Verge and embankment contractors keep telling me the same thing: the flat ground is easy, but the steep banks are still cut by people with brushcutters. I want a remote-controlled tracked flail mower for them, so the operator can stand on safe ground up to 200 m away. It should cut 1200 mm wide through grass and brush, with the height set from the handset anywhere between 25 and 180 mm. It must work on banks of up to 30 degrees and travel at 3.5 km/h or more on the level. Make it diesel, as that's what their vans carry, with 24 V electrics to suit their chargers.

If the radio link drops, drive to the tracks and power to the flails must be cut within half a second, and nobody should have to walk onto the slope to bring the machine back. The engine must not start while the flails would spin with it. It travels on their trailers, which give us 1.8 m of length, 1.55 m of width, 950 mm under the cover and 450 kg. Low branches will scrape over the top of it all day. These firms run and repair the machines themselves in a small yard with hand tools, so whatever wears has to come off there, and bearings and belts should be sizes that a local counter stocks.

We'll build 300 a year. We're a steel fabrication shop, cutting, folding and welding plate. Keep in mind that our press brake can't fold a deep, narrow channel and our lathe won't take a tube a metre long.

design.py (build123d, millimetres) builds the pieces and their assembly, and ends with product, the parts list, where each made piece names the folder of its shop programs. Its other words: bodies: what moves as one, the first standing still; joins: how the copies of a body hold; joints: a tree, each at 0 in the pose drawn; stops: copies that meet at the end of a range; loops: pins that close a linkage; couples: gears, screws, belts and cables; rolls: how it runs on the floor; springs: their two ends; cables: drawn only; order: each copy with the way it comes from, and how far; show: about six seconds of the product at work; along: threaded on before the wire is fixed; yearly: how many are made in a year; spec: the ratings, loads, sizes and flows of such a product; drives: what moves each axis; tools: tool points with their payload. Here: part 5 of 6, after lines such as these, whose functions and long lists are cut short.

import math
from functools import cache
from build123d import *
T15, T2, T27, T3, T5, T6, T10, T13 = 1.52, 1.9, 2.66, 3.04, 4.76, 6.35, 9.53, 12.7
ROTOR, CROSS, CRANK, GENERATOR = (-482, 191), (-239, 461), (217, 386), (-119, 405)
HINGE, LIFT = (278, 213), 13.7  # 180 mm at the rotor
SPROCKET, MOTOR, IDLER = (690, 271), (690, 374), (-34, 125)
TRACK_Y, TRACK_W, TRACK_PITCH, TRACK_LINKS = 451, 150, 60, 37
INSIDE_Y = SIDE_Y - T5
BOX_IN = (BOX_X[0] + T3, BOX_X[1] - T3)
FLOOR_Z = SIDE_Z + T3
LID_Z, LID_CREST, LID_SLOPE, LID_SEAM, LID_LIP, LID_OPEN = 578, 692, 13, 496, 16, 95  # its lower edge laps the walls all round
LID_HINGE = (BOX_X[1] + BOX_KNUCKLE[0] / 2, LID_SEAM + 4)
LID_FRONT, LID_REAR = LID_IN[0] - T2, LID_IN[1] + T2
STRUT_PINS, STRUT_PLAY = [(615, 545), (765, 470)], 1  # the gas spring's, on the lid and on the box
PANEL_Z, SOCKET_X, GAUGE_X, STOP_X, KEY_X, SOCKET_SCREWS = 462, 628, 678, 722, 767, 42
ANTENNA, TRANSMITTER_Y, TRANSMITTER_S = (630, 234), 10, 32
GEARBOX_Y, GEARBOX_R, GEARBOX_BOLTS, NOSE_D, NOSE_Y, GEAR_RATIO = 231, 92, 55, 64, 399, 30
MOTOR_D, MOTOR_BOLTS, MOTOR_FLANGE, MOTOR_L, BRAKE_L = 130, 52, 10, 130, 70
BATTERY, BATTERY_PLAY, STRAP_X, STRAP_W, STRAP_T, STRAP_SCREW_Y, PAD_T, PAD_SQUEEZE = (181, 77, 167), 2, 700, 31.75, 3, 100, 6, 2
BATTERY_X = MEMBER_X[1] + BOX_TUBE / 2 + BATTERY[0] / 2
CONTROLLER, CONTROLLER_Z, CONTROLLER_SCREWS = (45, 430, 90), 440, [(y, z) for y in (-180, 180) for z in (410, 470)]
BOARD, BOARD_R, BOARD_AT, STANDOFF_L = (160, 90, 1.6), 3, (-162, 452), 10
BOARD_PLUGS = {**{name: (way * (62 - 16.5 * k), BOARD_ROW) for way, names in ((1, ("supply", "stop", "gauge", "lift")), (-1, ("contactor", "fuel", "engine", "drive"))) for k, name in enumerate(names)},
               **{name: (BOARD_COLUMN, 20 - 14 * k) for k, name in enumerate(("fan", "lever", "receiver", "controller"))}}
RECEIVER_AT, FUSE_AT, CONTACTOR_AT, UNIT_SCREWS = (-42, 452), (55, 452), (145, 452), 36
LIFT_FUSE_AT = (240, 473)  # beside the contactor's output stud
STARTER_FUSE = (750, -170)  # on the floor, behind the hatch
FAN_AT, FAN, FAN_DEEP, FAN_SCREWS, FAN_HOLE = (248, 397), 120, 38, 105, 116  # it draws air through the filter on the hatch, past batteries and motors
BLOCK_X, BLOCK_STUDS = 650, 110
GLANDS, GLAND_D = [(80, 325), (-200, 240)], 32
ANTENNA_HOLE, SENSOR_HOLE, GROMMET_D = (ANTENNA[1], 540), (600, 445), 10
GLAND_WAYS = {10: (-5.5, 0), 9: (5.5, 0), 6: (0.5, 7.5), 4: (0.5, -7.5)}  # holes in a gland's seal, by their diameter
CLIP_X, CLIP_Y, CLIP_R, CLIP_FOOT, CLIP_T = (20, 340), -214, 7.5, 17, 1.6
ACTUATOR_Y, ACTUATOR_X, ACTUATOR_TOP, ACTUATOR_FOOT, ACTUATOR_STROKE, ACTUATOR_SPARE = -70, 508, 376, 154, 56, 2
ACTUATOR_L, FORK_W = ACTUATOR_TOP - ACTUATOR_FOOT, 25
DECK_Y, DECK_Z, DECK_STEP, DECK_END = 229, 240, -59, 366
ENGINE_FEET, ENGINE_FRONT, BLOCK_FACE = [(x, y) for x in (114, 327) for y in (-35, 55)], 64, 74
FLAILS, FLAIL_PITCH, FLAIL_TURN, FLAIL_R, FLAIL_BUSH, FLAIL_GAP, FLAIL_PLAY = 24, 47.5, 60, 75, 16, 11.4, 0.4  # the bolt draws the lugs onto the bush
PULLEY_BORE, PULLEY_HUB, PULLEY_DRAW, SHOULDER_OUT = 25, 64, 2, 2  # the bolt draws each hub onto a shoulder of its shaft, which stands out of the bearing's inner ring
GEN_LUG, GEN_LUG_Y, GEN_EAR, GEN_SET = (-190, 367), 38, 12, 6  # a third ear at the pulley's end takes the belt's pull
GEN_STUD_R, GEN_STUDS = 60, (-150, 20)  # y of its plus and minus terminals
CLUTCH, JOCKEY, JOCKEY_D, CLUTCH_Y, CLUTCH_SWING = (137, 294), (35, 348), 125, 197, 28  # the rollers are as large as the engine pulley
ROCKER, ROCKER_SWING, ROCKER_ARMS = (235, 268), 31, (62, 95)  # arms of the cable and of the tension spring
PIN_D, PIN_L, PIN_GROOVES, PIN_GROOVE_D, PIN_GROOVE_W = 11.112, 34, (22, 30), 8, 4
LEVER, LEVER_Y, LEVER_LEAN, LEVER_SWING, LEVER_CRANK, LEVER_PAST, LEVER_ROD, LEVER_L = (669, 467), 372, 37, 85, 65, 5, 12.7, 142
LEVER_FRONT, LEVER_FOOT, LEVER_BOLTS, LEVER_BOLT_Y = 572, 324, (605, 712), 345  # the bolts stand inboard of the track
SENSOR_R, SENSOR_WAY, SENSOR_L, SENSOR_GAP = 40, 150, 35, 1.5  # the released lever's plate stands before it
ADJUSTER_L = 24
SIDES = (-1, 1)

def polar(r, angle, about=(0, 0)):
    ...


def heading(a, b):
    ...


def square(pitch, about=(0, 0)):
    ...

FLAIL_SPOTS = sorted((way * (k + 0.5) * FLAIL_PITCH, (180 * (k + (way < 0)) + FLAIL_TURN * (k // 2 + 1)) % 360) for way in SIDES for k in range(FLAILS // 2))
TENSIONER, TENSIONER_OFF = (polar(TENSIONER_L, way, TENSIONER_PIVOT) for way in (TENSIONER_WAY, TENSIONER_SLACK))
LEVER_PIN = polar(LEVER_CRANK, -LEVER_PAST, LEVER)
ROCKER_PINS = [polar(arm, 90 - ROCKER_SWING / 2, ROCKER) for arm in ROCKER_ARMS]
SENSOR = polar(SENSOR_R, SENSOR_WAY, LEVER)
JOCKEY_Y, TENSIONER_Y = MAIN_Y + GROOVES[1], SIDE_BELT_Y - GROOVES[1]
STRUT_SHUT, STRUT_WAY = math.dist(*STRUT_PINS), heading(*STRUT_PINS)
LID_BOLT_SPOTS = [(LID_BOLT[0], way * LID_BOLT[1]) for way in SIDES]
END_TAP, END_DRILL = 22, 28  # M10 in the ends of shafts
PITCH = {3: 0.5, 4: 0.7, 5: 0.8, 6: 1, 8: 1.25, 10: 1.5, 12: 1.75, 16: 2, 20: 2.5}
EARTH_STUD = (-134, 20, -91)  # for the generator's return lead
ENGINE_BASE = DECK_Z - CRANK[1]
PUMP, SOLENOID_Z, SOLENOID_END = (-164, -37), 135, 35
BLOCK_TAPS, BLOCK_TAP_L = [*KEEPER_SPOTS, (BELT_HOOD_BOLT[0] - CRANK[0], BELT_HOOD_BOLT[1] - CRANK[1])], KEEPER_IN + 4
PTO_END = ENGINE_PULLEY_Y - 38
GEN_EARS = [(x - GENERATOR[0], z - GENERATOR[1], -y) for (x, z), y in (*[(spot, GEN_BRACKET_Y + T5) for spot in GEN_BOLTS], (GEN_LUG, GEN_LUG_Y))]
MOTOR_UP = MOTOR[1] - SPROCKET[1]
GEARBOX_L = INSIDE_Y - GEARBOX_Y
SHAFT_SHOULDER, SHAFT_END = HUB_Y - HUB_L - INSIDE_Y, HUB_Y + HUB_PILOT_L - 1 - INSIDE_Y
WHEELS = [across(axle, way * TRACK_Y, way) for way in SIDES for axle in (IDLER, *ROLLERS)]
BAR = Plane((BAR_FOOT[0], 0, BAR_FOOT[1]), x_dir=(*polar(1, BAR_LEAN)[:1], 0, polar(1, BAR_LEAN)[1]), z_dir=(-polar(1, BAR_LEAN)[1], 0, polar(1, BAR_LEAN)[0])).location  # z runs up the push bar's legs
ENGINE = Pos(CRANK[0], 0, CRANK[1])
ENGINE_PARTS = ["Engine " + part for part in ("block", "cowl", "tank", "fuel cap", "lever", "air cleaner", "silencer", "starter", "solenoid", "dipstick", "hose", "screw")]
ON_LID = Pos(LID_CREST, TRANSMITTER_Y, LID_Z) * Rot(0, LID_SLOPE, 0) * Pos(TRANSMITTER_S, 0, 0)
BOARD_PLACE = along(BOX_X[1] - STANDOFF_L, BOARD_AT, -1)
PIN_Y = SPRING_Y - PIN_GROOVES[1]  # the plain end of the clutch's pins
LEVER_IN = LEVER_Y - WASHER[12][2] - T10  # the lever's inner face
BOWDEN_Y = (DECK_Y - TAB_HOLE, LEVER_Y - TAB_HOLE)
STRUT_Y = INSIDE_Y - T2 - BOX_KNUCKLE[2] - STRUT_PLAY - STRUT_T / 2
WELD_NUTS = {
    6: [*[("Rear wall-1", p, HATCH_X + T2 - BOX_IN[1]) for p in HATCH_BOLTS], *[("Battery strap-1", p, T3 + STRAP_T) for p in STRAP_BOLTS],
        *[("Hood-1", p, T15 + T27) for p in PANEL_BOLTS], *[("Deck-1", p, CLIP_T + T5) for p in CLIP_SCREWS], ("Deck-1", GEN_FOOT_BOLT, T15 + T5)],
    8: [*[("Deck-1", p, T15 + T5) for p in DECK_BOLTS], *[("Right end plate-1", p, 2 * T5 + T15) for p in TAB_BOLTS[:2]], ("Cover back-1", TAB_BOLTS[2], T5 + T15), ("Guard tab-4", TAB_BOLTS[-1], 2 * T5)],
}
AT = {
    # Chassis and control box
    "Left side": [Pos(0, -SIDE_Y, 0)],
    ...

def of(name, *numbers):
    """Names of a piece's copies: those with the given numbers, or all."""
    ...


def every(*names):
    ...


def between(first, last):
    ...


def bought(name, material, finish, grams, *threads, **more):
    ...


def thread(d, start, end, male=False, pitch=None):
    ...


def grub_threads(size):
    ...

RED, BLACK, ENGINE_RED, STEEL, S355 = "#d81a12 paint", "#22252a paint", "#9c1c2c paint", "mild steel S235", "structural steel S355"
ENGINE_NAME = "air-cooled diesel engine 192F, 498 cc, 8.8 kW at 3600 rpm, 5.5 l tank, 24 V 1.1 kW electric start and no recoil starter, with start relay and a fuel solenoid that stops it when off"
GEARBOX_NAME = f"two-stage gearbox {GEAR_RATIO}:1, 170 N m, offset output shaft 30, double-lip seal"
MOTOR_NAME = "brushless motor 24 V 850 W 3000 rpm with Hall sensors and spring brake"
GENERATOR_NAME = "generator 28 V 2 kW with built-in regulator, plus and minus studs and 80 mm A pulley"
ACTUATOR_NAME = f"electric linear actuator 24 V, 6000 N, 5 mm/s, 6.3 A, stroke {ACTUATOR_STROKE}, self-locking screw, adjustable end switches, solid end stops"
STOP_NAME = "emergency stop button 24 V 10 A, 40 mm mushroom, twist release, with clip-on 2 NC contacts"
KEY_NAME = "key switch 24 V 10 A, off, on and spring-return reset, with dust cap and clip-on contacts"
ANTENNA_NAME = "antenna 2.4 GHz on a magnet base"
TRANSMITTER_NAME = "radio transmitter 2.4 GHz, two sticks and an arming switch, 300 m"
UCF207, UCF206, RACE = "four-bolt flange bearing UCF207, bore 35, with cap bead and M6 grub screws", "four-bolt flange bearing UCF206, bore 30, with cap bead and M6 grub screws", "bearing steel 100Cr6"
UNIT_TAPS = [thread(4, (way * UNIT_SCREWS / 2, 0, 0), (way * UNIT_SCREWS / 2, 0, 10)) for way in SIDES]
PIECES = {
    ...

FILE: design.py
    "Rotor bearing housing": bought(UCF207, "cast iron", "#24352b paint", 1020),
    "Rotor bearing outer": bought(UCF207, RACE, "bright steel", 264),
    "Rotor bearing inner": bought(UCF207, RACE, "bright steel", 216, *grub_threads(207)),
    "Bearing cap": bought("snap-on end cap for a UCF207 housing", "pp", "black plastic", 20),
    "Cross bearing housing": bought(UCF206, "cast iron", "#24352b paint", 790),
    "Cross bearing outer": bought(UCF206, RACE, "bright steel", 170),
    "Cross bearing inner": bought(UCF206, RACE, "bright steel", 140, *grub_threads(206)),
    "Pulley": bought(f"V-pulley SPB 150, 3 grooves, bore {PULLEY_BORE} with keyway", "cast iron", "#6b3a3a paint", 3750),
    "Engine pulley": bought("V-pulley 125, 3 B grooves and 1 A groove, bore 30 with keyway", "cast iron", BLACK, 5900),
    "Main belt": bought("wrapped V-belt B52.5, 17 x 11, inside length 1335", "rubber", "black rubber", 262, flexible=True),
    "Side belt": bought("wrapped V-belt B47, 17 x 11, inside length 1194", "rubber", "black rubber", 235, flexible=True),
    "Generator belt": bought("cogged V-belt AX38, 13 x 8, inside length 965", "rubber", "black rubber", 105, flexible=True),
    "Track": bought("rubber track 150 x 60 x 37 with steel cores and cords", "rubber", "black rubber", 11000, flexible=True),
    "Gearbox case": bought(GEARBOX_NAME, "aluminium A380", BLACK, 2900, *[thread(10, (*spot, 0), (*spot, -22)) for spot in square(2 * GEARBOX_BOLTS)],
                           *[thread(8, (*spot, -GEARBOX_L), (*spot, 20 - GEARBOX_L)) for spot in square(2 * MOTOR_BOLTS, (0, MOTOR_UP))]),
    "Gearbox output": bought(GEARBOX_NAME, "steel", "bright steel", 3000, thread(20, (0, 0, SHAFT_END), (0, 0, SHAFT_END + 30), True)),
    "Gearbox input": bought(GEARBOX_NAME, "steel", "bright steel", 400),
    "Motor shield": bought(MOTOR_NAME, "aluminium", BLACK, 400),
    "Motor stator": bought(MOTOR_NAME, "aluminium", "aluminium", 2800),
    "Motor rotor": bought(MOTOR_NAME, "steel", "bright steel", 1400),
    "Motor brake": bought(MOTOR_NAME, "steel", "zinc steel", 1000),
    "Motor cowl": bought(MOTOR_NAME, "pp", "black plastic", 100),
    "Actuator body": bought(ACTUATOR_NAME, "aluminium", BLACK, 1400),
    "Actuator rod": bought(ACTUATOR_NAME, "stainless steel", "chrome", 450),
    "Generator": bought(GENERATOR_NAME, "aluminium", BLACK, 7000, *[thread(8, (*spot, face), (*spot, face - GEN_EAR)) for *spot, face in GEN_EARS]),
    "Generator rotor": bought(GENERATOR_NAME, "steel", "blackened steel", 1000),
    "Engine block": bought(ENGINE_NAME, "aluminium A380", "aluminium", 28000, *[thread(10, (x - CRANK[0], y, ENGINE_BASE), (x - CRANK[0], y, ENGINE_BASE + 22)) for x, y in ENGINE_FEET],
                           *[thread(8, (x, BLOCK_FACE, z), (x, BLOCK_FACE - BLOCK_TAP_L, z)) for x, z in BLOCK_TAPS]),
    "Crankshaft": bought(ENGINE_NAME, "steel", "bright steel", 2000, thread(10, (0, 0, PTO_END), (0, 0, PTO_END - END_TAP))),
    "Engine cowl": bought(ENGINE_NAME, "steel", ENGINE_RED, 17200),  # with the flywheel in it
    "Engine tank": bought(ENGINE_NAME, "steel", ENGINE_RED, 2000),
    "Engine air cleaner": bought(ENGINE_NAME, "steel", BLACK, 1700),
    "Engine silencer": bought(ENGINE_NAME, "steel", "#302e30 paint", 3000),
    "Engine starter": bought(ENGINE_NAME, "steel", "#4a4f58 paint", 2900),
    "Engine fuel cap": bought(ENGINE_NAME, "pa6", "black plastic", 100),
    "Engine lever": bought(ENGINE_NAME, "pa6", "red plastic", 40),
    "Engine solenoid": bought(ENGINE_NAME, "steel", "zinc steel", 220),
    "Engine dipstick": bought(ENGINE_NAME, "pa6", "yellow plastic", 12),
    "Engine hose": bought(ENGINE_NAME, "rubber", "black rubber", 12),
    "Engine screw": bought(ENGINE_NAME, "steel", "zinc steel", 5),
    "Battery": bought("sealed lead-acid battery 12 V 20 Ah", "ABS", "dark grey plastic", 6200),
    "Motor controller": bought("two-channel brushless motor controller 24 V, 2 x 100 A peak phase current, battery current limited to 2 x 60 A, with brake outputs", "aluminium", "#33363b paint", 1900, *[thread(5, (y, z - CONTROLLER_Z, 0), (y, z - CONTROLLER_Z, 10)) for y, z in CONTROLLER_SCREWS]),
    "Receiver": bought("radio receiver 2.4 GHz, 5 V, serial output and a separate fail-safe link output, with M4 inserts", "ABS", "black plastic", 30, *UNIT_TAPS),
    "Fuse holder": bought("bolt-down fuse 125 A 32 V in its holder, with M4 inserts", "pa6", "black plastic", 90, *UNIT_TAPS),
    "Lift fuse": bought("blade fuse 7.5 A 32 V in a holder with two stud terminals, with M4 inserts", "pa6", "black plastic", 30, *UNIT_TAPS),
    "Contactor": bought("main contactor 24 V coil 6 W, 200 A, with M4 inserts", "pa6", "black plastic", 350, *UNIT_TAPS),
    "Fan": bought("fan 24 V 15 W, 120 x 38, 240 m3/h, IP55, with M4 inserts", "pbt", "black plastic", 330, *[thread(4, (*spot, 0), (*spot, 15)) for spot in square(FAN_SCREWS)]),
    "Vent": bought("louvred air vent with washable filter mat, for a 120 fan, IP54", "ABS", "black plastic", 90),
    "Lid gasket": bought("self-adhesive closed-cell EPDM foam tape 9 x 6, 1720 long", "foam", "black foam", 12),
    "Terminal block": bought("terminal block 100 A, 10 ways, two of them with 10 A fuses", "pa6", "blue plastic", 220),
    "Charging socket": bought("charging socket 24 V 10 A with flap", "pa6", "black plastic", 25),
    "Power display": bought("battery gauge 24 V, round, 29 mm hole", "pa6", "black plastic", 25, thread(28, (0, 0, 0), (0, 0, -30), True, 1.5)),
    "Display nut": bought("ring nut M28 x 1.5", "pa6", "black plastic", 4, thread(28, (0, 0, 0), (0, 0, 6), False, 1.5)),
    "Stop button": bought(STOP_NAME, "pa6", "red plastic", 28, thread(22, (0, 0, 0), (0, 0, -13), True, 1.5)),
    "Key switch": bought(KEY_NAME, "pa6", "black plastic", 50, thread(22, (0, 0, 0), (0, 0, -13), True, 1.5)),
    "Switch nut": bought("ring nut M22 x 1.5", "pa6", "grey plastic", 4, thread(22, (0, 0, 0), (0, 0, 6), False, 1.5)),
    "Stop contacts": bought(STOP_NAME, "pa6", "dark grey plastic", 28),
    "Key contacts": bought(KEY_NAME, "pa6", "dark grey plastic", 28),
    "Antenna": bought(ANTENNA_NAME, "ABS", "black plastic", 40),
    "Antenna magnet": bought(ANTENNA_NAME, "ferrite magnet", "dark grey plastic", 50),
    "Transmitter": bought(TRANSMITTER_NAME, "ABS", "white plastic", 400),
    "Transmitter stick": bought(TRANSMITTER_NAME, "ABS", "dark grey plastic", 15),
    "Transmitter display": bought(TRANSMITTER_NAME, "glass", "#55603f plastic", 20),
}

# ---------------------------------------------------------------- what moves, and what is joined

X, Y, Z = [1, 0, 0], [0, 1, 0], [0, 0, 1]
HANDS = {1: "left", 2: "right"}
WHEEL_NAMES = [f"{hand} {wheel}" for hand in HANDS.values() for wheel in ("idler", "front roller", "middle roller", "rear roller")]
WHEEL_COPIES = [copy for k in HANDS for copy in of("Idler", k) + of("Track roller", *between(3 * k - 2, 3 * k))]
FLAIL_NUMBERS = between(1, FLAILS)
UNIT_NUTS, JOCKEY_NUT, LEVER_NUT = between(FLAILS + 1, FLAILS + 8), FLAILS + 9, FLAILS + 10  # of the M12 lock nuts
SKID_NUTS, CROSS_NUTS, CAGE_NUTS = between(1, 6), between(7, 14), between(15, 18)  # of the M10 lock nuts
ACTUATOR_NUTS = between(5, 6)  # of the M8 lock nuts


def pair(name, k):
    return of(name, 2 * k - 1, 2 * k)


def four(name, k):
    return of(name, *between(4 * k - 3, 4 * k))


def nuts_on(*copies):
    return [f"Weld nut M{d}-{k}" for d, nuts in WELD_NUTS.items() for k, (copy, *_) in enumerate(nuts, 1) if copy in copies]


BODIES = {
    "chassis": ["Left side-1"],
    "swing frame": [
        *every("Deck", "Left cheek", "Right cheek", "Lift arm", "Hinge tube", "Hinge bush", "Grease nipple", "Jack lug", "Jack bolt", "Jack nut", "Generator bracket", "Generator lug", "Pivot pad", "Hood", "Hood front", "Left end plate", "Right end plate", "Head beam",
               "Slot cover", "Skid", "Skid lug", "Skid bolt", "Skid washer", "Panel frame", "Panel tray", "Panel screw", "Bar socket", "Push hoop", "Push rail", "Bar bolt", "Bar nut", "Rotor bearing housing", "Rotor bearing outer",
               "Bearing cap", "Rotor bearing bolt", "Rotor bearing washer", "Housing tube", "Housing flange", "Cross bearing housing", "Cross bearing outer", "Cross bearing bolt", "Cross bearing washer", "Main belt", "Side belt", "Generator belt", "Cover band",
               "Cover face", "Cover back", "Guard band", "Guard side", "Guard web", "Generator band", "Generator face", "Generator cover bolt", "Belt hood", "Belt hood side", "Guard tab", "Guard bolt", "Cover bolt", "Generator",
               "Generator bolt", "Lug bolt", *ENGINE_PARTS, "Engine bolt", "Clutch pivot", "Belt keeper", "Keeper nut", "Tensioner post", "Tensioner bolt", "Tensioner arm", "Tensioner pivot", "Tensioner lug", "Cable clip", "Clip bolt"),
        *nuts_on("Hood-1", "Deck-1", "Right end plate-1", "Cover back-1", "Guard tab-4"), "Bolt M8-4", "Lock nut M8-4", *of("Lock nut M12", *UNIT_NUTS), *of("Lock nut M10", *SKID_NUTS, *CROSS_NUTS),
        *pair("Jockey bearing inner", 2), "Jockey sleeve-2", "Jockey spacer-2", "Eye bush-2", "Tab-1", "Cable adjuster-1", *pair("Adjuster nut", 1), "Cable pin-3", "Clutch spring-1"],
    "actuator": ["Actuator body-1", "Actuator bolt-1", "Actuator washer-1", f"Lock nut M8-{ACTUATOR_NUTS[0]}"],
    "actuator rod": ["Actuator rod-1", "Actuator bolt-2", "Actuator washer-2", f"Lock nut M8-{ACTUATOR_NUTS[1]}"],
    "crankshaft": ["Crankshaft-1", "Engine pulley-1", "Key-4", "Pulley washer-4", "Pulley bolt-4"],
    "generator": ["Generator rotor-1"],
    "cross shaft": [*every("Cross shaft", "Cross bearing inner"), *four("Grub screw", 2), *[copy for name in ("Pulley", "Key", "Pulley washer", "Pulley bolt") for copy in pair(name, 1)]],
    "rotor": [*every("Rotor tube", "Free stub", "Drive stub", "Balance weight", "Flail lug", "Flail bush", "Flail bolt", "Rotor bearing inner"), *four("Grub screw", 1), *of("Lock nut M12", *FLAIL_NUMBERS), "Pulley-3", "Key-3", "Pulley washer-3", "Pulley bolt-3"],
    **{copy.lower(): [copy] for copy in of("Blade")},
    "clutch": [*every("Clutch arm", "Jockey bolt"), "Clutch boss-1", *pair("Jockey bearing inner", 1), "Jockey sleeve-1", "Jockey spacer-1", *pair("Cable pin", 1), f"Lock nut M12-{JOCKEY_NUT}"],
    "rocker": ["Rocker-1", "Clutch boss-2", *pair("Cable pin", 3), "Tension spring-1"],
    **{name: [f"Jockey roller-{k}", *pair("Jockey bearing outer", k)] for k, name in enumerate(("jockey", "tensioner"), 1)},
    "lever": [*every("Lever plate", "Lever rod", "Lever knob"), "Cable pin-4"],
    **{f"{hand} sprocket": [f"{name}-{k}" for name in ("Gearbox output", "Sprocket hub", "Sprocket", "Hub washer", "Hub nut")] + four("Sprocket bolt", k) + of("Key", 4 + k) for k, hand in HANDS.items()},
    **{f"{hand} motor": [f"Motor rotor-{k}", f"Gearbox input-{k}"] for k, hand in HANDS.items()},
    **{name: [copy, *pair("Wheel bearing outer", k)] for k, (name, copy) in enumerate(zip(WHEEL_NAMES, WHEEL_COPIES), 1)},
    "lid": [*every("Lid top", "Lid front", "Lid side", "Lid rim", "Lid gasket", "Lid knuckle", "Weld stud", "Terminal block", "Antenna", "Antenna magnet"), *pair("Small nut", 1), "Box knuckle-3", "Strut pin-1", "Grommet-1"],
    **{f"{hand} lid bolt": [f"Lid bolt-{k}"] for k, hand in HANDS.items()},
    "strut tube": ["Strut tube-1"],
    "strut rod": ["Strut rod-1"],
    "transmitter": every("Transmitter", "Transmitter stick", "Transmitter display"),
}


def joined(how, copies, *others):
    return [[copy, other, how] for copy in copies for other in others]


def paired(how, copies, others):
    """Shares the copies out evenly among the others."""
    return [[copy, others[k * len(others) // len(copies)], how] for k, copy in enumerate(copies)]


CHASSIS_SIDES, END_PLATES, CHEEKS = ("Left side-1", "Right side-1"), ("Left end plate-1", "Right end plate-1"), ("Left cheek-1", "Right cheek-1")

JOINS = [  # welds are MIG, but the nuts are projection-welded and the two studs shot on by capacitor discharge
    *joined("weld", of("Cross member"), *CHASSIS_SIDES, "Right frame half-1", "Left frame half-2"),
    *paired("weld", of("Left frame half"), of("Right frame half")),
    *joined("weld", of("Hanger gusset"), "Lift hanger-1", "Bulkhead-1", "Cross member-2"),
    *joined("weld", ["Bulkhead-1", "Floor-1"], *CHASSIS_SIDES, "Cross member-2"),
    *joined("weld", ["Rear wall-1"], *CHASSIS_SIDES, "Floor-1"),
    *joined("weld", ["Switch wall-1", "Right wall-1"], "Bulkhead-1", "Rear wall-1"),
    *paired("weld", ["Switch wall-1", "Right wall-1"], CHASSIS_SIDES),
    *joined("weld", every("Bulkhead rib", "Lift hanger", "Lid catch"), "Bulkhead-1"),
    *joined("weld", [*of("Lid stop"), *pair("Box knuckle", 1)], "Rear wall-1"),
    *paired("weld", pair("Box knuckle", 2), ["Lid side-2", "Right wall-1"]),
    *paired("weld", of("Apron"), CHASSIS_SIDES),
    *paired("weld", of("Apron"), ["Right frame half-1", "Left frame half-2"]),
    *paired("weld", of("Apron gusset"), CHASSIS_SIDES),
    *paired("weld", of("Apron gusset"), of("Apron")),
    *paired("weld", of("Tension lug"), of("Left frame half")),
    *paired("weld", of("Tension lug"), of("Right frame half")),
    *joined("weld", every("Lid front", "Lid side", "Lid rim", "Lid knuckle", "Weld stud"), "Lid top-1"),
    *joined("weld", of("Lid side"), "Lid front-1", "Lid rim-1"),
    ["Lid rim-1", "Lid front-1", "weld"],
    *joined("weld", ["Hood-1", "Hood front-1", "Head beam-1"], *END_PLATES),
    ["Hood front-1", "Hood-1", "weld"],
    *joined("weld", ["Hood-1", "Deck-1", *CHEEKS], "Head beam-1"),
    *joined("weld", [*CHEEKS, *every("Lift arm", "Jack lug", "Generator bracket", "Generator lug")], "Deck-1"),
    *joined("weld", [*CHEEKS, "Lift arm-1", "Deck-1"], "Hinge tube-1"),
    *paired("weld", of("Bar socket"), END_PLATES),
    *paired("weld", of("Skid lug"), of("Skid")),
    *joined("weld", every("Free stub", "Drive stub", "Flail lug", "Balance weight"), "Rotor tube-1"),
    *joined("weld", every("Housing flange", "Guard web"), "Housing tube-1"),
    *joined("weld", of("Push rail"), "Push hoop-1"),
    *joined("weld", of("Cage bar"), *of("Cage hoop")),
    *paired("weld", of("Cage foot"), of("Cage hoop")),
    *joined("weld", ["Cover face-1", *of("Guard tab", 1, 2, 3)], "Cover band-1"),
    *joined("weld", ["Guard side-1", "Guard tab-4"], "Guard band-1"),
    *joined("weld", ["Tab-1", *pair("Pivot pad", 1), "Cable pin-3"], "Right cheek-1"),
    *joined("weld", ["Pivot pad-3", "Tensioner lug-1"], "Right end plate-1"),
    *joined("weld", ["Clutch boss-1", *pair("Cable pin", 1)], "Clutch arm-1"),
    *joined("weld", ["Clutch boss-2", *pair("Cable pin", 3)], "Rocker-1"),
    *joined("weld", ["Lever rod-1", "Cable pin-4"], "Lever plate-1"),
    ["Battery stop-1", "Floor-1", "weld"],
    *[[copy, f"Weld nut M{d}-{k}", "weld"] for d, nuts in WELD_NUTS.items() for k, (copy, *_) in enumerate(nuts, 1)],
    ["Tab-2", "Lever bracket-1", "weld"],
    ["Generator face-1", "Generator band-1", "weld"],
    ["Belt hood side-1", "Belt hood-1", "weld"],
    ["Panel tray-1", "Panel frame-1", "weld"],
    ["Lift eye-1", "Lift shoe-1", "weld"],
    ["Keeper-1", "Hinge pin-1", "weld"],
    *joined("press", of("Hinge bush"), "Hinge tube-1"),
    *paired("press", of("Eye bush"), ["Lift eye-1", "Lift arm-1"]),
    *joined("press", of("Standoff"), "Rear wall-1"),
    *paired("press", of("Wheel bearing outer"), WHEEL_COPIES),
    *paired("press", of("Jockey bearing outer"), of("Jockey roller")),
    *paired("snap", of("Grommet"), ["Lid front-1", "Right wall-1"]),
    ["Bearing cap-1", "Rotor bearing housing-1", "snap"],
    ["Antenna magnet-1", "Lid top-1", "magnet"],
    ["Antenna magnet-1", "Antenna-1", "glue"],  # as sold
    *joined("glue", ["Battery pad-1", *of("Foam tape", 2, 3)], "Battery strap-1"),
    ["Foam tape-1", "Battery stop-1", "glue"],
    ["Lid gasket-1", "Lid rim-1", "glue"],
    ["Hatch gasket-1", "Hatch-1", "glue"],
]


def point(spot, y=0):
    return [spot[0], y, spot[1]]


def hinge(name, on, spot, y=0, moves=None, **more):
    """Every axis runs across the machine."""
    return {"name": name, "type": "hinge", "on": on, "moves": moves or name, "at": point(spot, y), "axis": Y, **more}


def swung(spot, angle, about=HINGE):
    return polar(math.dist(spot, about), heading(about, spot) - angle, about)


ACTUATOR_PINS = [(ACTUATOR_X, ACTUATOR_TOP), (ACTUATOR_X, ACTUATOR_FOOT)]
LIFT_STROKE = math.dist(ACTUATOR_PINS[0], swung(ACTUATOR_PINS[1], LIFT)) - ACTUATOR_L  # its end switches are set to this
STRUT_TRAVEL = math.dist(STRUT_PINS[1], swung(STRUT_PINS[0], LID_OPEN, LID_HINGE)) - STRUT_SHUT
LID_BOLT_OUT = 13 * 360

JOINTS = [
    hinge("lift", "chassis", HINGE, moves="swing frame", range=[0, LIFT], holds_by=["Actuator body-1", "Actuator rod-1"]),
    hinge("actuator swing", "chassis", ACTUATOR_PINS[0], ACTUATOR_Y, "actuator", range=[-1, 6]),
    {"name": "actuator stroke", "type": "slide", "on": "actuator", "moves": "actuator rod", "at": point(ACTUATOR_PINS[1], ACTUATOR_Y), "axis": [0, 0, -1], "range": [0, LIFT_STROKE]},
    hinge("crankshaft", "swing frame", CRANK),
    hinge("generator", "swing frame", GENERATOR),
    hinge("cross shaft", "swing frame", CROSS, DECK_Y),
    hinge("rotor", "swing frame", ROTOR),
    *[hinge(copy.lower(), "rotor", polar(FLAIL_R, angle, ROTOR), y, slack=True) for k, (y, angle) in enumerate(FLAIL_SPOTS, 1) for copy in pair("Blade", k)],
    hinge("clutch", "swing frame", CLUTCH, CLUTCH_Y, range=[-CLUTCH_SWING, 0]),
    hinge("rocker", "swing frame", ROCKER, CLUTCH_Y, range=[-ROCKER_SWING, 0]),
    hinge("jockey", "clutch", JOCKEY, JOCKEY_Y),
    hinge("tensioner", "swing frame", TENSIONER, TENSIONER_Y),
    # Engaged, the lever lies past centre on its stop; released, the disc spring's friction of 4.5 N m keeps it
    hinge("lever", "chassis", LEVER, LEVER_Y, range=[-LEVER_SWING, 0], holds_by=["Lever spring-1", "Lever plate-1"]),
    *[hinge(f"{hand} sprocket", "chassis", SPROCKET, way * TRACK_Y) for hand, way in zip(HANDS.values(), SIDES)],
    *[hinge(f"{hand} motor", "chassis", MOTOR, way * GEARBOX_Y) for hand, way in zip(HANDS.values(), SIDES)],
    *[hinge(name, "chassis", (p.position.X, p.position.Z), p.position.Y) for name, p in zip(WHEEL_NAMES, WHEELS)],
    *[{"name": f"{hand} lid bolt", "type": "screw", "on": "chassis", "moves": f"{hand} lid bolt", "at": [*spot, LID_SEAM], "axis": Z, "pitch": PITCH[6], "range": [0, LID_BOLT_OUT], "comes_out": True} for hand, spot in zip(HANDS.values(), LID_BOLT_SPOTS)],
    # The gas spring carries the lid from about 15 degrees, and holds it open on its stops
    hinge("lid", "chassis", LID_HINGE, range=[0, LID_OPEN], after={f"{hand} lid bolt": LID_BOLT_OUT for hand in HANDS.values()}, holds_by=["Strut tube-1", "Strut rod-1"]),
    hinge("strut swing", "chassis", STRUT_PINS[1], STRUT_Y, "strut rod", range=[0, LID_OPEN]),
    {"name": "strut stroke", "type": "slide", "on": "strut rod", "moves": "strut tube", "at": point(STRUT_PINS[0], STRUT_Y), "axis": point(polar(-1, STRUT_WAY)), "range": [0, STRUT_TRAVEL]},
    {"name": "transmitter", "type": "slide", "on": "chassis", "moves": "transmitter", "at": list(ON_LID.position), "axis": list(Plane(ON_LID).z_dir), "range": [0, 300], "loose": True},
]

STOPS = [
    {"joint": "lift", "at": 0, "between": ["Left cheek-1", "Cross member-1"]},
    {"joint": "lift", "at": LIFT, "between": ["Actuator rod-1", "Actuator body-1"]},
    {"joint": "lever", "at": 0, "between": ["Cable pin-4", "Lever bracket-1"]},
    {"joint": "lever", "at": -LEVER_SWING, "between": ["Cable pin-4", "Lever bracket-1"]},
    {"joint": "lid", "at": 0, "between": ["Lid front-1", "Lid catch-1"]},
    {"joint": "lid", "at": LID_OPEN, "between": ["Lid top-1", "Lid stop-1"]},
]

COUPLES = [
    {"follows": "cross shaft", "drive": "crankshaft", "between": ["Pulley-1", "Engine pulley-1"], "belt": "Main belt-1"},
    {"follows": "rotor", "drive": "cross shaft", "between": ["Pulley-3", "Pulley-2"], "belt": "Side belt-1"},
    {"follows": "generator", "drive": "crankshaft", "between": ["Generator rotor-1", "Engine pulley-1"], "belt": "Generator belt-1"},
    # No belt is crossed: the two rollers run on the belts' backs, and so turn the other way
    {"follows": "jockey", "drive": "crankshaft", "between": ["Jockey roller-1", "Engine pulley-1"], "belt": "Main belt-2", "crossed": True},
    {"follows": "tensioner", "drive": "cross shaft", "between": ["Jockey roller-2", "Pulley-2"], "belt": "Side belt-2", "crossed": True},
    # The lever is a crank that pulls ever less as it nears centre, and the arm stands still while the last of the pull stretches the tension spring; the ratios are the means between the stops
    {"follows": "rocker", "drive": "lever", "ratio": ROCKER_SWING / LEVER_SWING, "cable": True},
    {"follows": "clutch", "drive": "lever", "ratio": CLUTCH_SWING / LEVER_SWING, "cable": True},
    *[{"follows": f"{hand} motor", "drive": f"{hand} sprocket", "ratio": GEAR_RATIO, "between": [f"Gearbox input-{k}", f"Gearbox output-{k}"], "unit": True} for k, hand in HANDS.items()],
    *[{"follows": name, "drive": f"{HANDS[1 + k // 4]} sprocket", "between": [copy, f"Sprocket-{1 + k // 4}"], "belt": f"Track-{1 + k // 4}"} for k, (name, copy) in enumerate(zip(WHEEL_NAMES, WHEEL_COPIES))],
]

DRIVES = [
    # 850 W at 3000 rpm is 2.7 N m; through 30:1 at 85% that gives 69 N m. On the generator's 28 V, 117 rpm move the track at 4.2 km/h
    *[{"joint": f"{hand} sprocket", "by": [f"Motor stator-{k}", f"Motor rotor-{k}"], "rated": 69, "peak": 165, "speed": 700, "brake": True} for k, hand in HANDS.items()],
    # 6000 N on an arm of 210 mm or more. The actuator has no brake: its screw locks itself
    {"joint": "lift", "by": ["Actuator body-1", "Actuator rod-1"], "rated": 1260, "peak": 1260, "speed": 1.3, "brake": True},
    {"joint": "crankshaft", "by": ["Engine block-1", "Crankshaft-1"], "rated": 21, "peak": 23, "speed": 21600},
]

# ---------------------------------------------------------------- cables

def cable(d, finish, *route):
    """A cable round the given corners, bent at four diameters; a body's name says what carries the corners after it."""
    corners, body = [], "chassis"
    for item in route:
        if isinstance(item, str):
            body = item
        else:
            corners.append((body, Vector(item)))
    ways = [(b - a).normalized() for (_, a), (_, b) in zip(corners, corners[1:])]
    through = [(*corners[0], ways[0])]
    for k, (body, corner) in enumerate(corners[1:-1], 1):
        room = [(corners[n][1] - corner).length * (0.95 if n in (0, len(ways)) else 0.49) for n in (k - 1, k + 1)]
        back = min(max(4 * d * math.tan(math.radians(ways[k - 1].get_angle(ways[k])) / 2), 2 * d), *room)
        through += [(body, corner - ways[k - 1] * back, ways[k - 1]), (body, corner + ways[k] * back, ways[k])]
    through.append((*corners[-1], ways[-1]))
    return {"d": d, "finish": finish, "through": [[body, [round(v, 2) for v in at], [round(v, 4) for v in way]] for body, at, way in through]}


def through(k, d, *xs):
    """Points in line with the hole of diameter d in a gland."""
    return [(x, GLANDS[k][0] + GLAND_WAYS[d][0], GLANDS[k][1] + GLAND_WAYS[d][1]) for x in xs]


def over_hinge(x, y, way):
    """From the box along the lid's hinge, where it twists as the lid opens, and forward into a way of the terminal block."""
    return [(x, y, FLEX_Z), "lid", (x, way, FLEX_Z), (WAY_X, way, WAY_Z - 42), (WAY_X, way, WAY_Z)]


def on_board(plug, *heights):
    """Points in line with a plug of the relay board."""
    return [tuple((BOARD_PLACE * Pos(*BOARD_PLUGS[plug], BOARD[2] + 5 + h)).position) for h in heights]


PLUS, MINUS, PHASES, SIGNAL = "red rubber", "black rubber", "orange rubber", "grey rubber"
POLE_X, POLE_Y, POLE_Z = BATTERY_X + BATTERY[0] / 2 - 12, (-64.5, -12.5, 12.5, 64.5), FLOOR_Z + BATTERY[2] - 4
PLUG_X, PLUG_Z = BOX_IN[0] + CONTROLLER[0] + 8, CONTROLLER_Z + 29
GLAND_Y, GLAND_Z = GEARBOX_Y - MOTOR_L - 22, MOTOR[1] + MOTOR_D / 2 + 8
FUSE_X, FUSE_Z, CONTACTOR_X, CONTACTOR_Z, RECEIVER_X, RECEIVER_Z = BOX_IN[1] - 14, FUSE_AT[1] + 23, BOX_IN[1] - 21, CONTACTOR_AT[1] + 31, BOX_IN[1] - 8, RECEIVER_AT[1] + 24
FUSE_Y, CONTACTOR_Y = ([at[0] + way * 24 for way in SIDES] for at in (FUSE_AT, CONTACTOR_AT))
LIFT_POSTS = [(BOX_IN[1] - 10, LIFT_FUSE_AT[0] + way * 16, LIFT_FUSE_AT[1] + 19) for way in SIDES]
WAY_X, WAY_Z, FLEX_Z = BLOCK_X + 14, LID_Z - T2 - 30, 528
SOLENOID = (CRANK[0] + PUMP[0], SOLENOID_END, CRANK[1] + SOLENOID_Z)
GEN_PLUS, GEN_MINUS = ((GENERATOR[0] + GEN_STUD_R, y, GENERATOR[1]) for y in GEN_STUDS)
ENGINE_EARTH = tuple((ENGINE * Pos(EARTH_STUD)).position)
SENSOR_END = LEVER_IN + T10 + SENSOR_GAP + SENSOR_L
CONTACTS_Y = 47 - INSIDE_Y
FLOOR_POSTS, POST_Z = [(STARTER_FUSE[0] + way * 24, STARTER_FUSE[1] + 22) for way in SIDES], FLOOR_Z + 14
CLIP_Z = DECK_Z + CLIP_R


def in_adjuster(k, z):
    """A point of the Bowden cable in line with an adjuster, z toward its sheath."""
    return [("swing frame", "chassis")[k], [round(v, 2) for v in (AT["Cable adjuster"][k] * Pos(0, 0, z)).position], X]


SHEATH = [in_adjuster(0, 8), in_adjuster(0, 16), in_adjuster(1, 16), in_adjuster(1, 8)]

# Rails
#   24 V   two 12 V 20 Ah batteries in series, behind a 125 A fuse, on 16 mm2. The 2 kW generator keeps them at 28 V (70 A, on a sleeved 16 mm2 lead; a second one returns it
#          from the minus stud to a bare stud on the engine block, and the 25 mm2 earth strap from there to the batteries, so that no coated joint carries it);
#          the charging socket and the key switch each have a 10 A fuse in the terminal block under the lid
#   start  both batteries, through a second 125 A fuse and 25 mm2, to the 24 V starter, 95 A; the engine's earth strap returns it
#   drive  24 V after the 200 A contactor, to the controller, which draws 2 x 60 A at most: each motor 40 A rated and 100 A peak on 3 x 6 mm2 (orange); its Hall sensors (5 V) and brake (24 V, 0.8 A)
#          on the grey lead. A short 16 mm2 link feeds the lift's 7.5 A fuse beside the contactor; behind it, 1.5 mm2 go to the relay board, where K1 and K2 reverse the lift actuator, 6.3 A
#   keyed  24 V after the key switch, fused at 5 A on the relay board: fan 0.6 A, gauge, lever switch, and the board's 5 V for receiver and logic
#   free   the lever switch's output, on only while the clutch lever is released: it feeds the coil of start relay K3 and the key's reset contact, and sets fuel latch K7
#   run    keyed 24 V through both opening contacts of the stop button, latch K5, link relay K6 and relay K4: the contactor's coil, 0.25 A, and through K3 the engine's start relay, 0.2 A.
#          With it gone the contactor drops, the brakes close and the diesel stops. After the stop button, K5 is set again only by turning the key to reset with the lever released.
#          The receiver's own link line holds K6, through gaps of up to 0.3 s, and the processor holds K4, so either alone stops the machine, and the processor reads the rails back.
#          After a lost link K5 stays set: K6 closes with the link, and K4 once the operator works the transmitter's arming switch with both sticks centred. Travel and lift then run on the batteries
# The motor leads, and all under 7 mm, are multi-core cables
CABLES = [
    cable(8, MINUS, (POLE_X, POLE_Y[1], POLE_Z), (POLE_X, POLE_Y[2], POLE_Z)),
    cable(8, PLUS, (POLE_X, POLE_Y[3], POLE_Z), (POLE_X - 6, POLE_Y[3], 335), (762, FUSE_Y[0], 410), (762, FUSE_Y[0], FUSE_Z), (FUSE_X, FUSE_Y[0], FUSE_Z)),
    cable(8, PLUS, (FUSE_X, FUSE_Y[1], FUSE_Z), (CONTACTOR_X, CONTACTOR_Y[0], CONTACTOR_Z)),
    cable(8, PLUS, (CONTACTOR_X, CONTACTOR_Y[1], CONTACTOR_Z), (730, CONTACTOR_Y[1], CONTACTOR_Z), (730, 60, PLUG_Z), (PLUG_X, 60, PLUG_Z)),
    cable(8, PLUS, (CONTACTOR_X, CONTACTOR_Y[1], CONTACTOR_Z), LIFT_POSTS[0]),
    cable(8, MINUS, (POLE_X, POLE_Y[0], POLE_Z), (POLE_X, POLE_Y[0], 335), (772, 16, 400), (772, 20, PLUG_Z), (PLUG_X, 20, PLUG_Z)),
    *[cable(10, PHASES, (PLUG_X, way * 190, PLUG_Z), (MOTOR[0] + 3, way * 190, PLUG_Z), (MOTOR[0] + 3, way * GLAND_Y, 492), (MOTOR[0] + 3, way * GLAND_Y, GLAND_Z)) for way in SIDES],
    *[cable(5, SIGNAL, (PLUG_X, way * 150, PLUG_Z), (660, way * 150, PLUG_Z), (MOTOR[0] - 5, way * GLAND_Y, 472), (MOTOR[0] - 5, way * GLAND_Y, GLAND_Z)) for way in SIDES],
    cable(5, SIGNAL, (PLUG_X, -20, PLUG_Z), (725, -20, PLUG_Z), (757, -50, 432), *on_board("controller", 36, 0)),
    cable(4, SIGNAL, (RECEIVER_X, -58, RECEIVER_Z), (RECEIVER_X, -58, 497), (765, -66, 497), (765, -72, 444), *on_board("receiver", 29, 0)),
    cable(3, MINUS, (RECEIVER_X, -26, RECEIVER_Z), (RECEIVER_X, -26, 516), (RECEIVER_X, 0, 540), "lid", (RECEIVER_X, *ANTENNA_HOLE), (LID_FRONT - 16, *ANTENNA_HOLE), (LID_FRONT - 16, ANTENNA[1], LID_Z + 4), (ANTENNA[0] - 34, ANTENNA[1], LID_Z + 4)),
    # to and from the terminal block
    cable(8, PLUS, (FUSE_X, FUSE_Y[1], FUSE_Z), (FUSE_X, FUSE_Y[1], 510), (722, 150, 510), (722, 268, FLEX_Z), *over_hinge(794, 268, 22.5)),
    cable(8, MINUS, (POLE_X, POLE_Y[0], POLE_Z), (POLE_X, -58, 345), (776, -5, 410), (776, -5, 504), (734, 90, 503), (734, 200, 500), (734, 254, FLEX_Z), *over_hinge(782, 254, 40.5)),
    cable(6, MINUS, (SOCKET_X, 26 - INSIDE_Y, PANEL_Z), (SOCKET_X, -260, PANEL_Z), (650, -235, FLEX_Z), *over_hinge(772, -235, -40.5)),
    cable(6, MINUS, (KEY_X - 5, CONTACTS_Y, PANEL_Z + 12), (KEY_X - 5, -240, PANEL_Z + 12), (700, -240, 490), (700, -250, FLEX_Z), *over_hinge(781, -250, -31.5)),
    cable(10, MINUS, "swing frame", GEN_PLUS, (-20, *GEN_PLUS[1:]), (-34, CLIP_Y, CLIP_Z), (400, CLIP_Y, CLIP_Z), "chassis", *through(1, 10, 505, 620), (615, -224, 370),
          (615, -240, 440), (615, -268, FLEX_Z), *over_hinge(794, -268, -13.5)),
    # from the relay board
    cable(6, MINUS, (KEY_X + 5, CONTACTS_Y, PANEL_Z - 12), (KEY_X + 5, -240, PANEL_Z - 12), (750, -224, 452), *on_board("supply", 44, 0)),
    cable(5, PLUS, (STOP_X, CONTACTS_Y, PANEL_Z), (STOP_X, -230, PANEL_Z), *on_board("stop", 66, 0)),
    cable(4, MINUS, (GAUGE_X, 30 - INSIDE_Y, PANEL_Z), (GAUGE_X, -215, PANEL_Z), (700, -200, 490), *on_board("gauge", 60, 0)),
    cable(4, MINUS, (CONTACTOR_X, CONTACTOR_AT[0], CONTACTOR_Z), (748, CONTACTOR_AT[0], CONTACTOR_Z), *on_board("contactor", 46, 0)),
    cable(3, MINUS, (FUSE_X, 200, FAN_AT[1] + FAN / 2), (FUSE_X, 200, 472), (750, 200, 460), (750, -40, 460), *on_board("fan", 44, 0)),
    cable(6, MINUS, *on_board("lift", 0, 44), (740, -200, 448), (690, -222, 448), (600, -222, 450), (600, -220, 380), *through(1, 6, 607, 512), (478, -160, 285), "actuator", (452, -116, 300), (ACTUATOR_X - 21, -116, 300)),
    cable(4, SIGNAL, *on_board("engine", 0, 28), (768, -150, 285), (660, -200, 270), *through(1, 4, 625, 505), "swing frame", (470, -185, CRANK[1] + 131), (CRANK[0] + 198, -185, CRANK[1] + 131), (CRANK[0] + 198, -154, CRANK[1] + 131)),
    cable(6, SIGNAL, *on_board("fuel", 0, 28), (770, -112, 390), (770, 8, 345), (610, 8, 345), *through(0, 6, 610, 515), (455, 106, 335), "swing frame", (400, 78, DECK_Z + 3), (46, 78, DECK_Z + 3), (46, 62, 330), (SOLENOID[0], 62, SOLENOID[2]), SOLENOID),
    cable(6, PLUS, LIFT_POSTS[1], (750, LIFT_POSTS[1][1], LIFT_POSTS[1][2]), (740, CONTACTOR_Y[1] - 9, 494), *on_board("drive", 56, 0)),
    cable(4, SIGNAL, point(SENSOR, SENSOR_END), point(SENSOR, SENSOR_END + 16), (LEVER_FRONT - 18, 400, 440), (LEVER_FRONT - 18, 345, 440), *[point(SENSOR_HOLE, y) for y in (345, 285)], (745, 225, 452), (745, -40, 452), *on_board("lever", 49, 0)),
    # starter, the generator's return lead and the earth strap
    cable(9, PLUS, (POLE_X, POLE_Y[3], POLE_Z), (798, POLE_Y[3], 345), (798, -108, 345), (FLOOR_POSTS[1][0], -108, POST_Z), (*FLOOR_POSTS[1], POST_Z)),
    cable(9, PLUS, (*FLOOR_POSTS[0], POST_Z), (FLOOR_POSTS[0][0], -108, POST_Z), (FLOOR_POSTS[0][0], -108, GLANDS[1][1]), *through(1, 9, 660, 495), "swing frame", (460, -200, CRANK[1] + 111), (CRANK[0] + 198, -200, CRANK[1] + 111), (CRANK[0] + 198, -154, CRANK[1] + 111)),
    cable(8, MINUS, "swing frame", GEN_MINUS, (-10, *GEN_MINUS[1:]), (10, *ENGINE_EARTH[1:]), ENGINE_EARTH),
    cable(9, MINUS, (POLE_X, POLE_Y[0], POLE_Z), (POLE_X, POLE_Y[0], 328), (772, -5, 325), (620, -5, 325), *through(0, 9, 620, 480), "swing frame", (390, 45, 300), (CRANK[0] + 119, 45, 300)),
    # the clutch's Bowden cable: wire and sheath
    {"d": 2, "finish": "steel", "through": [["rocker", point(ROCKER_PINS[0], PIN_Y + PIN_GROOVES[0]), X], in_adjuster(0, -ADJUSTER_L), *SHEATH, in_adjuster(1, -ADJUSTER_L), ["lever", point(LEVER_PIN, BOWDEN_Y[1]), X]]},
    {"d": 7, "finish": MINUS, "through": SHEATH},
]

# ---------------------------------------------------------------- order of assembly

FRONT, REAR, LEFT, RIGHT, BELOW, ABOVE = [-1, 0, 0], X, [0, -1, 0], Y, [0, 0, -1], Z
OUTSIDE = {1: LEFT, 2: RIGHT}


def own(copy, axis="z_dir", way=1):
    name, k = copy.rsplit("-", 1)
    return [round(way * v, 6) + 0 for v in getattr(Plane(AT[name][int(k) - 1]), axis)]


def times(way, by):
    return [v * by for v in way]


def first(*copies):
    return {"put": list(copies)}


def put(copies, way, travel):
    return {"put": [copies] if isinstance(copies, str) else list(copies), "from": way, "travel": travel}


def led(copies, *moves):
    return {"put": [copies] if isinstance(copies, str) else list(copies), "path": list(moves)}


def fit(travel, *lists, axis="z_dir", before=()):
    """Steps for copies that come in along their own axis, one by one; before: their way out from there."""
    return [led(copy, times(own(copy, axis), travel), *before) if before else put(copy, own(copy, axis), travel) for copies in lists for copy in copies]


def group(name, *steps):
    return {"group": name, "steps": list(steps)}


def wound(copies):
    """Endless belts and tracks are laid over their wheels while slack, and then tensioned"""
    return {"put": copies, "in_place": "wound"}


def bearing(name, k):
    return put([f"{name} outer-{k}", f"{name} inner-{k}"], own(f"{name} outer-{k}"), 40)


def wheel(k, copy, spacers):
    return [first(copy), bearing("Wheel bearing", 2 * k), *fit(70, of("Wheel sleeve", k)), bearing("Wheel bearing", 2 * k - 1), *fit(30, spacers)]


def jockey(k):
    return [first(f"Jockey roller-{k}"), bearing("Jockey bearing", 2 * k), *fit(70, of("Jockey sleeve", k)), bearing("Jockey bearing", 2 * k - 1), *fit(40, of("Jockey spacer", k))]


def with_nuts(copy):
    return [first(copy), *fit(20, nuts_on(copy))]


def track_unit(k):
    steps = [group(WHEEL_NAMES[4 * k - 4], *wheel(4 * k - 3, f"Idler-{k}", pair("Idler spacer", k)), put(f"Idler yoke-{k}", REAR, 220)), put("@" + WHEEL_NAMES[4 * k - 4], FRONT, 260)]
    for n in between(3 * k - 2, 3 * k):
        steps += [group(WHEEL_NAMES[n + k - 1], *wheel(n + k, f"Track roller-{n}", pair("Roller spacer", n))), put("@" + WHEEL_NAMES[n + k - 1], BELOW, 160)]
    return steps


def travel_drive(k):
    inward = times(OUTSIDE[k], -1)
    return [led([f"Gearbox {part}-{k}" for part in ("case", "output", "input")], times(inward, 180), times(ABOVE, 400)), *fit(40, four("Gearbox bolt", k))]


def travel_motor(k):
    return [led([f"Motor {part}-{k}" for part in ("shield", "stator", "rotor", "brake", "cowl")], times(OUTSIDE[k], -30), times(ABOVE, 300)), *[led(copy, times(OUTSIDE[k], -30), times(own(copy, "x_dir", way), 30), times(ABOVE, 300)) for copy, way in zip(four("Motor screw", k), (-1, -1, 1, 1))]]


def flail(k):
    return [group(f"flail {k}", first(f"Flail bush-{k}"), put(f"Blade-{2 * k - 1}", LEFT, 30), put(f"Blade-{2 * k}", RIGHT, 30)), put(f"@flail {k}", own(f"Flail bush-{k}", "y_dir"), 60)]


def bearing_unit(shaft, k):
    return put([f"{shaft} bearing {part}-{k}" for part in ("housing", "outer", "inner")], OUTSIDE[k], 140)


def pulley(copy, k):
    return [*fit(20, of("Key", k)), *fit(66 if k == 4 else 56, [copy], before=[times(ABOVE, 200)] if k == 1 else ()), *fit(30, of("Pulley washer", k), of("Pulley bolt", k))]


def actuator_pin(k):
    return fit(45, of("Actuator bolt", k), of("Actuator washer", k), of("Lock nut M8", ACTUATOR_NUTS[k - 1]))


def adjuster(k):
    """One nut is run onto it first, the other follows behind the tab."""
    outer, inner = pair("Adjuster nut", k)[::1 if k == 1 else -1]
    return [group(f"adjuster {k}", first(f"Cable adjuster-{k}"), put(outer, own(inner), 25)), put(f"@adjuster {k}", own(outer), 30), *fit(12, [inner])]


CHASSIS = [
    first("Left side-1"), put(of("Cross member"), BELOW, 60), put("Right side-1", ABOVE, 60), put("Apron-1", LEFT, 100), put("Apron-2", RIGHT, 100), *fit(30, of("Apron gusset"), axis="x_dir"),
    put("Right frame half-1", LEFT, 60), put("Left frame half-1", LEFT, 60), put("Left frame half-2", RIGHT, 60), put("Right frame half-2", RIGHT, 60), put(of("Tension lug"), ABOVE, 40),
    put("Floor-1", BELOW, 40), put("Battery stop-1", ABOVE, 30), put("Bulkhead-1", ABOVE, 260),
    group("rear wall", *with_nuts("Rear wall-1")), put("@rear wall", REAR, 40), put("Switch wall-1", ABOVE, 160), group("right wall", first("Right wall-1"), put("Box knuckle-4", LEFT, 30)), put("@right wall", ABOVE, 160),
    put(of("Hanger gusset"), FRONT, 60), put("Lift hanger-1", FRONT, 60), put("Bulkhead rib-1", ABOVE, 240), put(of("Lid catch"), FRONT, 60), put([*of("Lid stop"), *pair("Box knuckle", 1), *of("Standoff")], REAR, 40),
]

BOX = [
    *fit(20, ["Grommet-2"], every("Cable gland", "Gland nut")), put("Fuse holder-2", ABOVE, 400), put("Foam tape-1", ABOVE, 400),
    *fit(40, ["Relay board-1"], of("Board screw")),
    *travel_drive(1), *travel_drive(2), *travel_motor(1), *travel_motor(2),
    led("Fan-1", times(LEFT, 45), times(ABOVE, 200)), *fit(20, ["Vent-1"], four("Vent screw", 1)), put(["Receiver-1", "Fuse holder-1", "Contactor-1", "Lift fuse-1"], ABOVE, 120), *fit(20, of("Unit screw")),
    put("Motor controller-1", ABOVE, 130), *fit(20, of("Controller screw")),
    put(every("Charging socket", "Power display", "Stop button", "Key switch"), LEFT, 250), *fit(20, of("Socket screw"), pair("Small nut", 2)), *fit(40, every("Display nut", "Switch nut")), put(every("Stop contacts", "Key contacts"), RIGHT, 20),
    *[led(copy, times(ABOVE, 8), times(REAR, 240)) for copy in of("Battery")],
    group("strap", *with_nuts("Battery strap-1"), put("Battery pad-1", BELOW, 200), *fit(20, of("Foam tape", 2, 3))), put("@strap", REAR, 160), *fit(20, of("Strap bolt")),
]

ROTOR_STEPS = [
    first("Rotor tube-1"), *fit(40, every("Free stub", "Drive stub")), *fit(40, of("Flail lug"), axis="y_dir"), *fit(10, of("Balance weight")),
    *[step for k in FLAIL_NUMBERS for step in flail(k)], *fit(45, of("Flail bolt")), *fit(20, of("Lock nut M12", *FLAIL_NUMBERS)),
]

HEAD_WELDMENT = [
    *with_nuts("Hood-1"), put("Hood front-1", FRONT, 60), put("Head beam-1", REAR, 60), put("Left end plate-1", LEFT, 40), group("right end", *with_nuts("Right end plate-1")), put("@right end", RIGHT, 40), put("Bar socket-1", LEFT, 40), put("Bar socket-2", RIGHT, 40),
    group("deck", *with_nuts("Deck-1")), put("@deck", ABOVE, 60), put("Left cheek-1", REAR, 700), put("Right cheek-1", REAR, 700), put("Hinge tube-1", LEFT, 600), put("Lift arm-1", BELOW, 80),
    put(every("Jack lug", "Generator bracket", "Generator lug"), ABOVE, 60), put("Tab-1", LEFT, 40), put("Cable pin-3", LEFT, 50), put(every("Pivot pad", "Tensioner lug"), RIGHT, 30),
    *fit(40, of("Hinge bush"), ["Eye bush-2"], of("Grease nipple")),
]

HEAD = [
    *HEAD_WELDMENT,
    *fit(55, of("Rotor bearing bolt", 2, 4, 5, 7)), group("rotor", *ROTOR_STEPS), put("@rotor", BELOW, 400), put(of("Slot cover"), BELOW, 160),
    bearing_unit("Rotor", 1), bearing_unit("Rotor", 2), *fit(50, of("Rotor bearing bolt", 1, 3, 6, 8)), *fit(30, of("Rotor bearing washer"), of("Lock nut M12", *UNIT_NUTS), four("Grub screw", 1)), put("Bearing cap-1", LEFT, 40),
    *[step for k in HANDS for step in (group(f"{HANDS[k]} skid", first(f"Skid-{k}"), *fit(30, of("Skid lug", *between(3 * k - 2, 3 * k)), axis="y_dir")), put(f"@{HANDS[k]} skid", BELOW, 280))],
    *fit(80, of("Skid bolt"), before=[times(BELOW, 200)]), *fit(40, of("Skid washer"), of("Lock nut M10", *SKID_NUTS)),
    group("shaft housing", first("Housing tube-1"), put("Housing flange-1", LEFT, 30), put("Housing flange-2", RIGHT, 30), put("Guard web-1", BELOW, 30)), put("@shaft housing", ABOVE, 150),
    put("Cross shaft-1", RIGHT, 600), bearing_unit("Cross", 1), bearing_unit("Cross", 2), *fit(45, of("Cross bearing bolt")), *fit(30, of("Cross bearing washer"), of("Lock nut M10", *CROSS_NUTS), four("Grub screw", 2)),
    led(["Generator-1", "Generator rotor-1"], times(RIGHT, 156), times(REAR, 110), times(ABOVE, 300)), *fit(30, every("Generator bolt", "Lug bolt")),
    group("cover back", *with_nuts("Cover back-1")), put("@cover back", RIGHT, 120), *fit(30, ["Bolt M8-4", "Lock nut M8-4"]),
    *pulley("Pulley-1", 1), *pulley("Pulley-2", 2), *pulley("Pulley-3", 3),
    group("tensioner", *jockey(2), *fit(110, ["Tensioner bolt-1"]), put("Tensioner post-1", LEFT, 50), put("Tensioner arm-1", LEFT, 40)), put("@tensioner", RIGHT, 150), *fit(130, ["Tensioner pivot-1"]),
    group("jack screw", first("Jack bolt-3"), put("Jack nut-3", own("Jack nut-3", way=-1), 60)), put("@jack screw", own("Jack bolt-3"), 70), wound(of("Side belt")),
    group("belt cover", first("Cover band-1"), put(of("Guard tab", 1, 2, 3), LEFT, 30), put("Cover face-1", RIGHT, 30)), put("@belt cover", RIGHT, 140),
    group("clutch", first("Clutch arm-1"), put(["Clutch boss-1", *pair("Cable pin", 1)], RIGHT, 50), *fit(90, ["Jockey bolt-1"]), group("jockey", *jockey(1)), put("@jockey", LEFT, 90), *fit(30, of("Lock nut M12", JOCKEY_NUT))),
    group("rocker", first("Rocker-1"), put(["Clutch boss-2", *pair("Cable pin", 3)], RIGHT, 50)),
    put("@clutch", LEFT, 60), put("@rocker", LEFT, 60), *fit(70, of("Clutch pivot")), put("Clutch spring-1", ABOVE, 150), put("Tension spring-1", ABOVE, 150),
    *fit(15, pair("Jack nut", 1), before=[times(ABOVE, 300)]), *fit(51, pair("Jack bolt", 1), before=[times(ABOVE, 40), times(REAR, 50), times(ABOVE, 300)]),
    group("engine", first(*every(*ENGINE_PARTS), "Crankshaft-1"), *pulley("Engine pulley-1", 4)), put("@engine", ABOVE, 300), *fit(40, of("Engine bolt")),
    *fit(20, of("Cable clip"), of("Clip bolt")),
    wound(every("Generator belt", "Main belt")),
    *[step for k in (1, 2) for step in (group(f"keeper {k}", first(f"Belt keeper-{k}"), put(f"Keeper nut-{k}", LEFT, 30)), put(f"@keeper {k}", RIGHT, 140))],
    group("belt hood", first("Belt hood-1"), put("Belt hood side-1", LEFT, 30)), led("@belt hood", times(ABOVE, 80), times(FRONT, 160), times(ABOVE, 200)), *fit(20, of("Guard bolt", 5, 6)),
    group("belt guard", first("Guard band-1"), put("Guard side-1", RIGHT, 30), put("Guard tab-4", BELOW, 40), *fit(20, nuts_on("Guard tab-4"))), led("@belt guard", times(ABOVE, 240), times(RIGHT, 300)), *adjuster(1),
    group("generator cover", first("Generator band-1"), put("Generator face-1", LEFT, 30)), put("@generator cover", ABOVE, 200),
    *fit(25, of("Guard bolt", 1, 2, 3, 4), of("Generator cover bolt")),
    group("panel", first("Panel frame-1"), put("Panel tray-1", ABOVE, 30)), put("@panel", ABOVE, 40), *fit(20, of("Panel screw")),
    group("push bar", first("Push hoop-1"), *[put(copy, own("Push hoop-1", "y_dir", -1), 280) for copy in of("Push rail", 2, 1)]), put("@push bar", list(Plane(BAR).z_dir), 120), *fit(30, of("Bar nut"), of("Bar bolt"), of("Cover bolt", 1, 2, 3)), *fit(100, ["Cover bolt-4"]),
]
